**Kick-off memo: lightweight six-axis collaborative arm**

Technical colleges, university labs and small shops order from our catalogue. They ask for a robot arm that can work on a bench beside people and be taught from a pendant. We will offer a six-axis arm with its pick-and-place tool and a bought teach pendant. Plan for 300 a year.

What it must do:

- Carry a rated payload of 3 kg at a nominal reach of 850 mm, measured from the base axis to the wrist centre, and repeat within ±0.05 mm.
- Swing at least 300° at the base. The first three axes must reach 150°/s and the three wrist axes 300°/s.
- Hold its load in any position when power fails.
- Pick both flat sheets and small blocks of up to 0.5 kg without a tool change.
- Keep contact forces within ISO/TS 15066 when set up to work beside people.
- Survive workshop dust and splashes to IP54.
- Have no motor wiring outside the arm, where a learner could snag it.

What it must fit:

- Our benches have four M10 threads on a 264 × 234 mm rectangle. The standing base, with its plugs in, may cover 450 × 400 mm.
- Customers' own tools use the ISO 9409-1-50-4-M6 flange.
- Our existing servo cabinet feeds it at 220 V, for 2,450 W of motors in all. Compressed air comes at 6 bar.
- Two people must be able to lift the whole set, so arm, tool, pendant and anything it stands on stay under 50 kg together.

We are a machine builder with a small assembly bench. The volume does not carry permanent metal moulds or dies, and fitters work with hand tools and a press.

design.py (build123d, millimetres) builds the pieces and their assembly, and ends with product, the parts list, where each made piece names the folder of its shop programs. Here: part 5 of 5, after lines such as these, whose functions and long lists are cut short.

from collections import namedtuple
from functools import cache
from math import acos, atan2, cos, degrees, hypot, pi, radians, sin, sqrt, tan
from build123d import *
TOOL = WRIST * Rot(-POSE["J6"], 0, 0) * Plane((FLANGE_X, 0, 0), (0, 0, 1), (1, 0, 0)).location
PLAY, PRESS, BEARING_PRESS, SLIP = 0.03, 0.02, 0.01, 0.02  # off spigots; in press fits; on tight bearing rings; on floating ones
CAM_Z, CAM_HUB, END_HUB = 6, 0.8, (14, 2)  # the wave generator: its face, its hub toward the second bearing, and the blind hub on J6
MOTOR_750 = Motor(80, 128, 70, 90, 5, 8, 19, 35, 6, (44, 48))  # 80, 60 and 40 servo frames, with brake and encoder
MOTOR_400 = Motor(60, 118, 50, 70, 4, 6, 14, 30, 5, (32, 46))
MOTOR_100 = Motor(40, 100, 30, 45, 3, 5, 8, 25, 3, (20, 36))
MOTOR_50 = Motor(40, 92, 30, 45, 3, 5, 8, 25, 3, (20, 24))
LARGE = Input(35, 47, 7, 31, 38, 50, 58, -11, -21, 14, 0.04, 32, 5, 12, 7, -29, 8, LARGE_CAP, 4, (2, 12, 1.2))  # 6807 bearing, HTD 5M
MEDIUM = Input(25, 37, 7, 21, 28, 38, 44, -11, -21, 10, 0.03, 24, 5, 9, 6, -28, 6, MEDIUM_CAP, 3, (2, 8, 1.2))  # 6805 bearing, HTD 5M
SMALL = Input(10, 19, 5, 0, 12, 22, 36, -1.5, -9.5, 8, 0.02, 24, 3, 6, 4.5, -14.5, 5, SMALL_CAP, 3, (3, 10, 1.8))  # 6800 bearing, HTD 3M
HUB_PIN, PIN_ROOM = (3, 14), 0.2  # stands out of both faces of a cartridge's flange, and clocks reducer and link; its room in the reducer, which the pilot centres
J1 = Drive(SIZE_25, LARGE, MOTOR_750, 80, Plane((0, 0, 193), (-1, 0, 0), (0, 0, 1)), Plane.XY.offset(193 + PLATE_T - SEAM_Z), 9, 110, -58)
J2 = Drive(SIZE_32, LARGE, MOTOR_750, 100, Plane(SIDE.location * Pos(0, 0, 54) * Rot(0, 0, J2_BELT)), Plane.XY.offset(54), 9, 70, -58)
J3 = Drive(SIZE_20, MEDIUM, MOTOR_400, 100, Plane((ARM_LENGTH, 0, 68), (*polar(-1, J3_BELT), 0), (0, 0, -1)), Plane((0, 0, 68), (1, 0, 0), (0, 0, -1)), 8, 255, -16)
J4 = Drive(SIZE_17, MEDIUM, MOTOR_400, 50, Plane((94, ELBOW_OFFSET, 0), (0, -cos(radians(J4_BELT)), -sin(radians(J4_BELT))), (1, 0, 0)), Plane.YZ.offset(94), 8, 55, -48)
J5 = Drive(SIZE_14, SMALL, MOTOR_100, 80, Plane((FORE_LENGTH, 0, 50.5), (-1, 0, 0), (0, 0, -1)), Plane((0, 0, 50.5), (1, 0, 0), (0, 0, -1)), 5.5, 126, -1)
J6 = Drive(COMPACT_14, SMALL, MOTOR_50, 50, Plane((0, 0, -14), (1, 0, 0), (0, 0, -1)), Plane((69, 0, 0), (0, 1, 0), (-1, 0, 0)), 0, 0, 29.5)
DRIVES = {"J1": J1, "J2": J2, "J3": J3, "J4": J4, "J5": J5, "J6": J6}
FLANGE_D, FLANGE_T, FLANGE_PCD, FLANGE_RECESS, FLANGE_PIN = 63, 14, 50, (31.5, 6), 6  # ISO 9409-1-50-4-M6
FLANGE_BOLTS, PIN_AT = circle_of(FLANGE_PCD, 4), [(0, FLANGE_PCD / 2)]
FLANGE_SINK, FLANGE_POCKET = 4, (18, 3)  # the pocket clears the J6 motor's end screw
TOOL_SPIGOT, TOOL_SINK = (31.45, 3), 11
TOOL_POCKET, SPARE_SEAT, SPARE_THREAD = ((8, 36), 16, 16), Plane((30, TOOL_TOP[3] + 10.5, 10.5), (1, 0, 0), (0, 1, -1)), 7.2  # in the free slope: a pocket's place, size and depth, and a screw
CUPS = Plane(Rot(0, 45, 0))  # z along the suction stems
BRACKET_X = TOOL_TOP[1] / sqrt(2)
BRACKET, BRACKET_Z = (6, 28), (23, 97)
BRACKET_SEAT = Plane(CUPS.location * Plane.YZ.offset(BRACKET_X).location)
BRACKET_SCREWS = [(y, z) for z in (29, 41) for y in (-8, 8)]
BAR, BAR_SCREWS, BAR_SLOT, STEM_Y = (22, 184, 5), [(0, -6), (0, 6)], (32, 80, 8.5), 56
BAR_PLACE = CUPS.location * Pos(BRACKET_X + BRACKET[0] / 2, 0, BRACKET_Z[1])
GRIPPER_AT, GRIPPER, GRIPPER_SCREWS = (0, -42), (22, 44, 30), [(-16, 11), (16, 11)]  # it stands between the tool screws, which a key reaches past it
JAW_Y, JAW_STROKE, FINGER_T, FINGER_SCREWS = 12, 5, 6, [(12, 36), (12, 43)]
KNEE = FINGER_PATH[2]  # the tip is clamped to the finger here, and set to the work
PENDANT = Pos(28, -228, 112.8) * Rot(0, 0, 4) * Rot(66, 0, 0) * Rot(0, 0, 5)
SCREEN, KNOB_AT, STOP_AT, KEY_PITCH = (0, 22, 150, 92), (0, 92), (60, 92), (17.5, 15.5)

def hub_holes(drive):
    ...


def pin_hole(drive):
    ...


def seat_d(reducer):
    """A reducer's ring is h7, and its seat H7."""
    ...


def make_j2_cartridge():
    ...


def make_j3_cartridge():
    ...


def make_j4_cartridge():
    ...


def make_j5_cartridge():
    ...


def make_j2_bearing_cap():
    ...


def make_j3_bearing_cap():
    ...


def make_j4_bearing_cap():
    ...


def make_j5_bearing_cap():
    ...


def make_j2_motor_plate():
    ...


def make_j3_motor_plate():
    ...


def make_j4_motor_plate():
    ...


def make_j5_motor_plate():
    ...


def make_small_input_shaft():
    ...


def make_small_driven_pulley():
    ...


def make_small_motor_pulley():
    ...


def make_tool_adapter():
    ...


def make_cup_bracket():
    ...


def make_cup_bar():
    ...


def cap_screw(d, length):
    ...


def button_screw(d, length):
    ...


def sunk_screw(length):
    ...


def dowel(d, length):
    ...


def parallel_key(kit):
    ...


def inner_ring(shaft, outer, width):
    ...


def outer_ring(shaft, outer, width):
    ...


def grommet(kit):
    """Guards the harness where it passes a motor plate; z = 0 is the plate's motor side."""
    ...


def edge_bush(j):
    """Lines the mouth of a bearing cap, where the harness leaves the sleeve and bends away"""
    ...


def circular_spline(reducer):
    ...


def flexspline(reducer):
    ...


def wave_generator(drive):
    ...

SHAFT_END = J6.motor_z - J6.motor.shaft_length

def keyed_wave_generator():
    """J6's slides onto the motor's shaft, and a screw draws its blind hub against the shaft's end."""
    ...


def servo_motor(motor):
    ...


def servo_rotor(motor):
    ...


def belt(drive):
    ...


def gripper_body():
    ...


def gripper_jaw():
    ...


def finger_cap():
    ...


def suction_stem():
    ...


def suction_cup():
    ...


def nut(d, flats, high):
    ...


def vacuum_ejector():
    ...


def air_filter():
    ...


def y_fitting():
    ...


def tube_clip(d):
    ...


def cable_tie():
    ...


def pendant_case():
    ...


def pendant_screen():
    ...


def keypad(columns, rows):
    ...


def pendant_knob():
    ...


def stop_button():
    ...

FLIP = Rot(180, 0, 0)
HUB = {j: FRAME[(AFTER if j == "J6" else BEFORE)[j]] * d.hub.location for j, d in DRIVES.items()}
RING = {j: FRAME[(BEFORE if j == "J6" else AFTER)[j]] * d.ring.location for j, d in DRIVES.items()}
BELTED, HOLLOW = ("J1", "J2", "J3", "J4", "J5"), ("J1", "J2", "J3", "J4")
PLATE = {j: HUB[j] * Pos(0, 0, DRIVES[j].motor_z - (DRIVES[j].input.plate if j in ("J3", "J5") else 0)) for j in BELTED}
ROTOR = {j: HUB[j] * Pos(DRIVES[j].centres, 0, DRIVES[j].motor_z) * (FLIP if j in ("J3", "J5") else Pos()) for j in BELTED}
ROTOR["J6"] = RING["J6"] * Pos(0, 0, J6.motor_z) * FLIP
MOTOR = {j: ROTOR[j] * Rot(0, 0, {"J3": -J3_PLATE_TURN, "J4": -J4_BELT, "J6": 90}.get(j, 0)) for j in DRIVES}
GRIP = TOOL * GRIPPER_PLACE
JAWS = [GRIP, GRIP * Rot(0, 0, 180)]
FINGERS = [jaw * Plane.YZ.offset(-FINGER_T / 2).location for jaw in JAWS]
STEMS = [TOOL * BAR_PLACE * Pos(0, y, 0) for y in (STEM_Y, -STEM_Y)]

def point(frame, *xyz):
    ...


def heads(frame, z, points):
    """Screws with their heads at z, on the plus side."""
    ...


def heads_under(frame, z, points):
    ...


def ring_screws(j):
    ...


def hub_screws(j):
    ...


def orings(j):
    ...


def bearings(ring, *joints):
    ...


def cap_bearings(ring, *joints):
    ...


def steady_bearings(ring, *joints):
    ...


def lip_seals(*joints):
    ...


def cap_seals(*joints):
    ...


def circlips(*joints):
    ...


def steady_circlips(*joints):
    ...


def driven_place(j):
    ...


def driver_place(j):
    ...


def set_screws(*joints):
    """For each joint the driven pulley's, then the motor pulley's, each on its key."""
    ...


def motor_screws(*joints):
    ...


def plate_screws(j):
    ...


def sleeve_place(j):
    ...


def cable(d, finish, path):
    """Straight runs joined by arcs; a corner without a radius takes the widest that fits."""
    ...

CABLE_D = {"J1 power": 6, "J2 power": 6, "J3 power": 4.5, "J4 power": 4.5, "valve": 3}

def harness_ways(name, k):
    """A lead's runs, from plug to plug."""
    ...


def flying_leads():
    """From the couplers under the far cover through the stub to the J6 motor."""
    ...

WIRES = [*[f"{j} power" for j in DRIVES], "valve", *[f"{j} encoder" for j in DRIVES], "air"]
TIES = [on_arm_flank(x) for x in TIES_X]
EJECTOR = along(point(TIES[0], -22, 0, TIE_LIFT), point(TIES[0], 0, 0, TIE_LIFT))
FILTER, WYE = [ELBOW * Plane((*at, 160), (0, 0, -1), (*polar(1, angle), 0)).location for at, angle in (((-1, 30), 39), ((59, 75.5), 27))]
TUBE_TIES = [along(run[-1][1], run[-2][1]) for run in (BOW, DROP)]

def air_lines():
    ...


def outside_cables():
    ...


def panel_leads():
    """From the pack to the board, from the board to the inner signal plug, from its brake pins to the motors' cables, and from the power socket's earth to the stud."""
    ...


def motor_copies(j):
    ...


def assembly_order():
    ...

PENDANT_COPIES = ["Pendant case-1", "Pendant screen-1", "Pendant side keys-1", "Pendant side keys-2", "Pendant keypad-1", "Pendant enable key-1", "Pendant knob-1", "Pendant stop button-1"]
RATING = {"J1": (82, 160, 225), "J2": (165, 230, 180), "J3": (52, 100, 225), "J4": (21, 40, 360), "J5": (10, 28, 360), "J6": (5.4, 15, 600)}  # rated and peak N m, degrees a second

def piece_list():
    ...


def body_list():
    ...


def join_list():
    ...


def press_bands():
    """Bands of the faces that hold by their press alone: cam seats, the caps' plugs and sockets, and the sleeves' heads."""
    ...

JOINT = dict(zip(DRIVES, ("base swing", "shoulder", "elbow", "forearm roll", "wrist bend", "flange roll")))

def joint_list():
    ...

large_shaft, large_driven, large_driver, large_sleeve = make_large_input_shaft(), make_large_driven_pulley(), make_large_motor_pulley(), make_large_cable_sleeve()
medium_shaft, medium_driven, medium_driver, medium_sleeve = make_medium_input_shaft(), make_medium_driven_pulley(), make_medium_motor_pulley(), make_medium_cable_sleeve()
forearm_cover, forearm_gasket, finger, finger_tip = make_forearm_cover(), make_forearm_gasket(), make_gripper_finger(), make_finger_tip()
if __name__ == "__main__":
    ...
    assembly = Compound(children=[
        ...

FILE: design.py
        *hub_screws("J2"),  # J2 hub screw
        *motor_screws("J2"),  # J2 motor screw
        HUB["J2"] * make_j2_cartridge(),  # J2 cartridge-1
        RING["J2"] * make_j2_bearing_cap(),  # J2 bearing cap-1
        PLATE["J2"] * make_j2_motor_plate(),  # J2 motor plate-1
        *plate_screws("J2"),  # J2 plate screw
        HUB["J2"] * belt(J2),  # J2 belt-1
        *orings("J2"),  # J2 O-ring
        HUB["J2"] * Pos(*pin_hole(J2)[0], 4 - HUB_PIN[1]) * dowel(*HUB_PIN),  # J2 hub pin-1
        HUB["J3"] * circular_spline(J3.reducer),  # J3 circular spline-1
        RING["J3"] * flexspline(J3.reducer),  # J3 flexspline-1
        HUB["J3"] * wave_generator(J3),  # J3 wave generator-1
        *ring_screws("J3"),  # J3 ring screw
        *hub_screws("J3"),  # J3 hub screw
        *motor_screws("J3"),  # J3 motor screw
        HUB["J3"] * make_j3_cartridge(),  # J3 cartridge-1
        RING["J3"] * make_j3_bearing_cap(),  # J3 bearing cap-1
        PLATE["J3"] * make_j3_motor_plate(),  # J3 motor plate-1
        *plate_screws("J3"),  # J3 plate screw
        HUB["J3"] * belt(J3),  # J3 belt-1
        *orings("J3"),  # J3 O-ring
        HUB["J3"] * Pos(*pin_hole(J3)[0], 4 - HUB_PIN[1]) * dowel(*HUB_PIN),  # J3 hub pin-1
        HUB["J4"] * circular_spline(J4.reducer),  # J4 circular spline-1
        RING["J4"] * flexspline(J4.reducer),  # J4 flexspline-1
        HUB["J4"] * wave_generator(J4),  # J4 wave generator-1
        *ring_screws("J4"),  # J4 ring screw
        *hub_screws("J4"),  # J4 hub screw
        *motor_screws("J4"),  # J4 motor screw
        HUB["J4"] * make_j4_cartridge(),  # J4 cartridge-1
        RING["J4"] * make_j4_bearing_cap(),  # J4 bearing cap-1
        PLATE["J4"] * make_j4_motor_plate(),  # J4 motor plate-1
        *plate_screws("J4"),  # J4 plate screw
        HUB["J4"] * belt(J4),  # J4 belt-1
        *orings("J4"),  # J4 O-ring
        HUB["J4"] * Pos(*pin_hole(J4)[0], 4 - HUB_PIN[1]) * dowel(*HUB_PIN),  # J4 hub pin-1
        HUB["J5"] * circular_spline(J5.reducer),  # J5 circular spline-1
        RING["J5"] * flexspline(J5.reducer),  # J5 flexspline-1
        HUB["J5"] * wave_generator(J5),  # J5 wave generator-1
        *ring_screws("J5"),  # J5 ring screw
        *[p * sunk_screw(16) for p in heads_under(HUB["J5"], SMALL.end, hub_holes(J5))],  # J5 hub screw
        *motor_screws("J5"),  # J5 motor screw
        HUB["J5"] * make_j5_cartridge(),  # J5 cartridge-1
        RING["J5"] * make_j5_bearing_cap(),  # J5 bearing cap-1
        PLATE["J5"] * make_j5_motor_plate(),  # J5 motor plate-1
        *plate_screws("J5"),  # J5 plate screw
        HUB["J5"] * belt(J5),  # J5 belt-1
        HUB["J6"] * circular_spline(J6.reducer),  # J6 circular spline-1
        RING["J6"] * flexspline(J6.reducer),  # J6 flexspline-1
        RING["J6"] * keyed_wave_generator(),  # J6 wave generator-1
        RING["J6"] * Pos(0, 0, SHAFT_END - END_HUB[1]) * FLIP * button_screw(3, 8),  # J6 end screw-1
        *ring_screws("J6"),  # J6 ring screw
        *[p * cap_screw(3, 20) for p in heads(TOOL, -FLANGE_SINK, hub_holes(J6))],  # J6 hub screw
        *motor_screws("J6"),  # J6 motor screw
        *[MOTOR[j] * servo_motor(MOTOR_750) for j in ("J1", "J2")],  # Servo motor 750 W
        *[ROTOR[j] * servo_rotor(MOTOR_750) for j in ("J1", "J2")],  # Servo rotor 750 W
        *[MOTOR[j] * servo_motor(MOTOR_400) for j in ("J3", "J4")],  # Servo motor 400 W
        *[ROTOR[j] * servo_rotor(MOTOR_400) for j in ("J3", "J4")],  # Servo rotor 400 W
        MOTOR["J5"] * servo_motor(MOTOR_100),  # Servo motor 100 W-1
        ROTOR["J5"] * servo_rotor(MOTOR_100),  # Servo rotor 100 W-1
        MOTOR["J6"] * servo_motor(MOTOR_50),  # Servo motor 50 W-1
        ROTOR["J6"] * servo_rotor(MOTOR_50),  # Servo rotor 50 W-1
        *[HUB[j] * large_shaft for j in ("J1", "J2")],  # Large input shaft
        *bearings(inner_ring, "J1", "J2"),  # Large bearing inner ring
        *bearings(outer_ring, "J1", "J2"),  # Large bearing outer ring
        *circlips("J1", "J2"),  # Large circlip
        *[driven_place(j) * large_driven for j in ("J1", "J2")],  # Large driven pulley
        *[driver_place(j) * large_driver for j in ("J1", "J2")],  # Large motor pulley
        *set_screws("J1", "J2"),  # Large set screw, thread lock
        *[HUB[j] * parallel_key(LARGE) for j in ("J1", "J2")],  # Large key
        *lip_seals("J1", "J2"),  # Large lip seal
        *cap_bearings(inner_ring, "J1", "J2"),  # Large cap bearing inner ring
        *cap_bearings(outer_ring, "J1", "J2"),  # Large cap bearing outer ring
        *cap_seals("J1", "J2"),  # Large cap seal
        *[sleeve_place(j) * large_sleeve for j in ("J1", "J2")],  # Large cable sleeve
        *[edge_bush(j) for j in ("J1", "J2")],  # Large edge bush
        *steady_bearings(inner_ring, "J1", "J2"),  # Large steady bearing inner ring
        *steady_bearings(outer_ring, "J1", "J2"),  # Large steady bearing outer ring
        *steady_circlips("J1", "J2"),  # Large steady circlip
        *[PLATE[j] * grommet(LARGE) for j in ("J1", "J2")],  # Large grommet
        *[HUB[j] * medium_shaft for j in ("J3", "J4")],  # Medium input shaft
        *bearings(inner_ring, "J3", "J4"),  # Medium bearing inner ring
        *bearings(outer_ring, "J3", "J4"),  # Medium bearing outer ring
        *circlips("J3", "J4"),  # Medium circlip
        *[driven_place(j) * medium_driven for j in ("J3", "J4")],  # Medium driven pulley
        *[driver_place(j) * medium_driver for j in ("J3", "J4")],  # Medium motor pulley
        *set_screws("J3", "J4"),  # Medium set screw, thread lock
        *[HUB[j] * parallel_key(MEDIUM) for j in ("J3", "J4")],  # Medium key
        *lip_seals("J3", "J4"),  # Medium lip seal
        *cap_bearings(inner_ring, "J3", "J4"),  # Medium cap bearing inner ring
        *cap_bearings(outer_ring, "J3", "J4"),  # Medium cap bearing outer ring
        *cap_seals("J3", "J4"),  # Medium cap seal
        *[sleeve_place(j) * medium_sleeve for j in ("J3", "J4")],  # Medium cable sleeve
        *[edge_bush(j) for j in ("J3", "J4")],  # Medium edge bush
        *steady_bearings(inner_ring, "J3", "J4"),  # Medium steady bearing inner ring
        *steady_bearings(outer_ring, "J3", "J4"),  # Medium steady bearing outer ring
        *steady_circlips("J3", "J4"),  # Medium steady circlip
        PLATE["J4"] * grommet(MEDIUM),  # Medium grommet-1
        HUB["J5"] * make_small_input_shaft(),  # Small input shaft-1
        *bearings(inner_ring, "J5"),  # Small bearing inner ring
        *bearings(outer_ring, "J5"),  # Small bearing outer ring
        *circlips("J5"),  # Small circlip
        HUB["J5"] * parallel_key(SMALL),  # Small key-1
        *lip_seals("J5"),  # Small lip seal
        *cap_bearings(inner_ring, "J5"),  # Small cap bearing inner ring
        *cap_bearings(outer_ring, "J5"),  # Small cap bearing outer ring
        driven_place("J5") * make_small_driven_pulley(),  # Small driven pulley-1
        driver_place("J5") * make_small_motor_pulley(),  # Small motor pulley-1
        *set_screws("J5"),  # Small set screw, thread lock
        TOOL * Pos(*PIN_AT[0], -FLANGE_RECESS[1]) * dowel(FLANGE_PIN, 12),  # Flange pin-1
        TOOL * make_tool_adapter(),  # Tool adapter-1
        TOOL * SPARE_SEAT.location * button_screw(4, 6),  # Spare screw-1
        *[p * cap_screw(6, 20) for p in heads(TOOL, TOOL_SINK, FLANGE_BOLTS)],  # Tool screw
        GRIP * gripper_body(),  # Gripper body-1
        *[p * cap_screw(4, 12) for p in heads(GRIP, 5, GRIPPER_SCREWS)],  # Gripper screw
        *[p * gripper_jaw() for p in JAWS],  # Gripper jaw
        *[p * Pos(0, 0, -FINGER_T) * finger for p in FINGERS],  # Gripper finger
        *[p * cap_screw(3, 12) for f in FINGERS for p in heads_under(f, -FINGER_T, FINGER_SCREWS)],  # Finger screw
        *[p * finger_tip for p in FINGERS],  # Finger tip
        *[p * cap_screw(4, 12) for f in FINGERS for p in heads_under(f, -FINGER_T, [KNEE])],  # Knee screw
        *[p * finger_cap() for p in FINGERS],  # Finger cap
        TOOL * CUPS.location * Pos(BRACKET_X + BRACKET[0] / 2, 0, 0) * make_cup_bracket(),  # Cup bracket-1
        *[p * cap_screw(3, 12) for p in heads(TOOL * BRACKET_SEAT.location, BRACKET[0], BRACKET_SCREWS)],  # Bracket screw
        TOOL * BAR_PLACE * make_cup_bar(),  # Cup bar-1
        *[p * cap_screw(3, 12) for p in heads(TOOL * BAR_PLACE, BAR[2], BAR_SCREWS)],  # Bar screw
        *[p * suction_stem() for p in STEMS],  # Suction stem
        *[p * Pos(0, 0, BAR[2]) * nut(8, 13, 4) for p in STEMS],  # Stem nut
        *[p * suction_cup() for p in STEMS],  # Suction cup
        EJECTOR * vacuum_ejector(),  # Vacuum ejector-1
        FILTER * air_filter(),  # Air filter-1
        WYE * y_fitting(),  # Y fitting-1
        *[p * cable_tie() for p in TUBE_TIES],  # Cable tie
        TIES[0] * tube_clip(10),  # Ejector clip-1
        TIES[1] * tube_clip(6),  # Tube clip-1
        PENDANT * pendant_case(),  # Pendant case-1
        PENDANT * pendant_screen(),  # Pendant screen-1
        *[PENDANT * Pos(x, SCREEN[1]) * keypad(1, 6) for x in (-96, 96)],  # Pendant side keys
        PENDANT * Pos(8, -63) * keypad(9, 3),  # Pendant keypad-1
        PENDANT * Pos(-80, -74) * keypad(1, 1),  # Pendant enable key-1
        PENDANT * Pos(*KNOB_AT) * pendant_knob(),  # Pendant knob-1
        PENDANT * Pos(*STOP_AT) * stop_button(),  # Pendant stop button-1
    ])

    joints, couples = joint_list()
    product = {
        "name": "Six-axis robot arm, 850 mm reach, 3 kg rated payload",
        "yearly": 300,
        "pieces": piece_list(),
        "bodies": body_list(),
        "joins": join_list(),
        "joints": joints,
        "couples": couples,
        "drives": [*[{"joint": JOINT[j], "by": motor_copies(j), "rated": rated, "peak": peak, "speed": speed, "brake": True} for j, (rated, peak, speed) in RATING.items()],
                   *[{"joint": f"jaw {k}", "by": ["Gripper body-1", f"Gripper jaw-{k}"], "rated": 45, "peak": 45, "speed": 60} for k in (1, 2)]],
        # 3 kg rated; the wrist bears 6 kg with its centre within 69 mm of the flange.
        "tools": [{"on": "Tool flange-1", "at": list(TOOL.position), "payload_kg": 3}],
        # Rails, all but the last from the cabinet, which holds the six servo drivers, the contactors and the brake outputs:
        #   motor rail, 220 V three-phase from each axis's driver, power socket (18 phases, 5 earths): J1, J2 4.7 A (14 peak); J3, J4 2.8 A (8.4); J5 1.1 A (3.3); J6 1 A (3)
        #     the drivers limit their current to the reducers' peak torque: J1 5.6 A, J2 6.5 A, J3 3.2 A, J4 2.5 A, J5 1.7 A, J6 2.7 A
        #   brake and valve rail, 24 V 2.2 A, signal socket (7 switched pins, 3 returns): one pair in each motor's power cable, and one to the gripper's valve
        #   encoder rail, 5 V 0.9 A, signal socket (24 pins and the shields): one shielded cable with a serial pair from each encoder to its driver
        #   back-up rail, 3.6 V under 1 mA, from the battery pack through the battery board to the six encoder cables at the signal socket
        # The cabinet fuses its rails, and the pack has its own fuse. A new pack is plugged into the board's second header before the old one comes off.
        # The earth core of each power cable ends on its motor's frame; the connector plate has its own earth stud, and the base its own earth lead on the foot.
        # The pendant's stop button has the drivers brake the arm within their limits; then both contactors open, and the brakes close.
        # Air, 6 bar: from the rear inlet through the joints to the valve in the forearm, by two tubes to the gripper, and back out through the silencer.
        # Without current the valve's spring feeds the port that closes the gripper.
        # Vacuum: a two-coil valve in the cabinet feeds the outside tube, and the ejector draws on the cups through the filter and the Y fitting.
        # The tool's four tubes slide in the guide on the fork: their bows pay out what the wrist's bend and the flange's roll take.
        # Inside the robot each lead is a greased bundle of loose ETFE cores without a jacket: phases 0.75 mm2 on J1 and J2, 0.5 on J3 and J4, 0.25 on J5 and J6.
        # The harness is two looms, threaded plugs first: from the inner plugs behind the connector plate to the couplers in the upper arm, and from there to J4, J5, J6 and the valve.
        # The J3 motor is plugged to two short leads at the bench, and is connected on the guard. A loop in the column lets the connector plate stand 120 off while it is plugged.
        # Belts: J1's slips over the inner plugs and J3's over the parted trunk couplers. For J2's and J4's the leads are drawn back through that one sleeve, from under the next cover.
        # The inner signal plug and the trunk's signal coupler each have a socket for a spare battery pack, which keeps the encoders' count while they are parted.
        # The harness is tied in the J1 and J2 grommets, the upper arm's three clips and the forearm's clamp; it lies loose through J3 and J4, and twists there over 400 mm.
        "cables": [*[cable(CABLE_D.get(name, 4), "#1c3a8c plastic" if name == "air" else "green plastic" if "encoder" in name else "orange plastic", run) for k, name in enumerate(WIRES) for run in harness_ways(name, k % 7)],
                   *flying_leads(), *panel_leads(), *air_lines(), *outside_cables()],
        "tolerances": {**{f"{j} cartridge": {"features": [{"at": [0, (kit.outer - BEARING_PRESS) / 2, kit.land - kit.width / 2], "size": "H6"}]} for j in BELTED for kit in [DRIVES[j].input]},
                       **{link: {"features": [{"at": list(drive.ring.from_local_coords((0, seat_d(drive.reducer) / 2, drive.reducer.length - 2))), "size": "H7"}]} for link, drive in (("Turret", J1), ("Upper arm", J2))},
                       "Tool flange": {"features": [{"at": [*PIN_AT[0], -FLANGE_T / 2], "size": "H7"}]}, **press_bands()},
        "order": assembly_order(),
        "show": [{"move": {"base swing": -70, "shoulder": 28, "elbow": -32, "wrist bend": -6}, "seconds": 1.3}, {"move": {"jaw 1": 5, "jaw 2": 5}, "seconds": 0.4},
                 {"move": {"base swing": 20, "shoulder": -10, "elbow": -50, "forearm roll": 80, "wrist bend": 25, "flange roll": 120}, "seconds": 1.4},
                 {"move": {"base swing": 105, "shoulder": 35, "elbow": -45, "forearm roll": 0, "wrist bend": 0, "flange roll": -90}, "seconds": 1.4}, {"move": {"jaw 1": 0, "jaw 2": 0}, "seconds": 0.4},
                 {"move": {"base swing": 0, "shoulder": 0, "elbow": 0, "flange roll": 0}, "seconds": 1.4}],
        "stands": False,
        "mounted": ["Mounting plate-1"],  # by four M10 bolts of the table, which are left out
        "beside": PENDANT_COPIES,
        "spec": {"grams": 36700, "volts": 220, "watts": 2450, "ip": 54, "mates": [["Tool flange-1", f"PCD {FLANGE_PCD}"]],
                 "flows": [{"of": "air", "bar": 0.6, "in": list(point(stem, 0, 0, 38)), "out": list(point(stem, 0, 0, -39)), "bore": 2} for stem in STEMS]},
    }
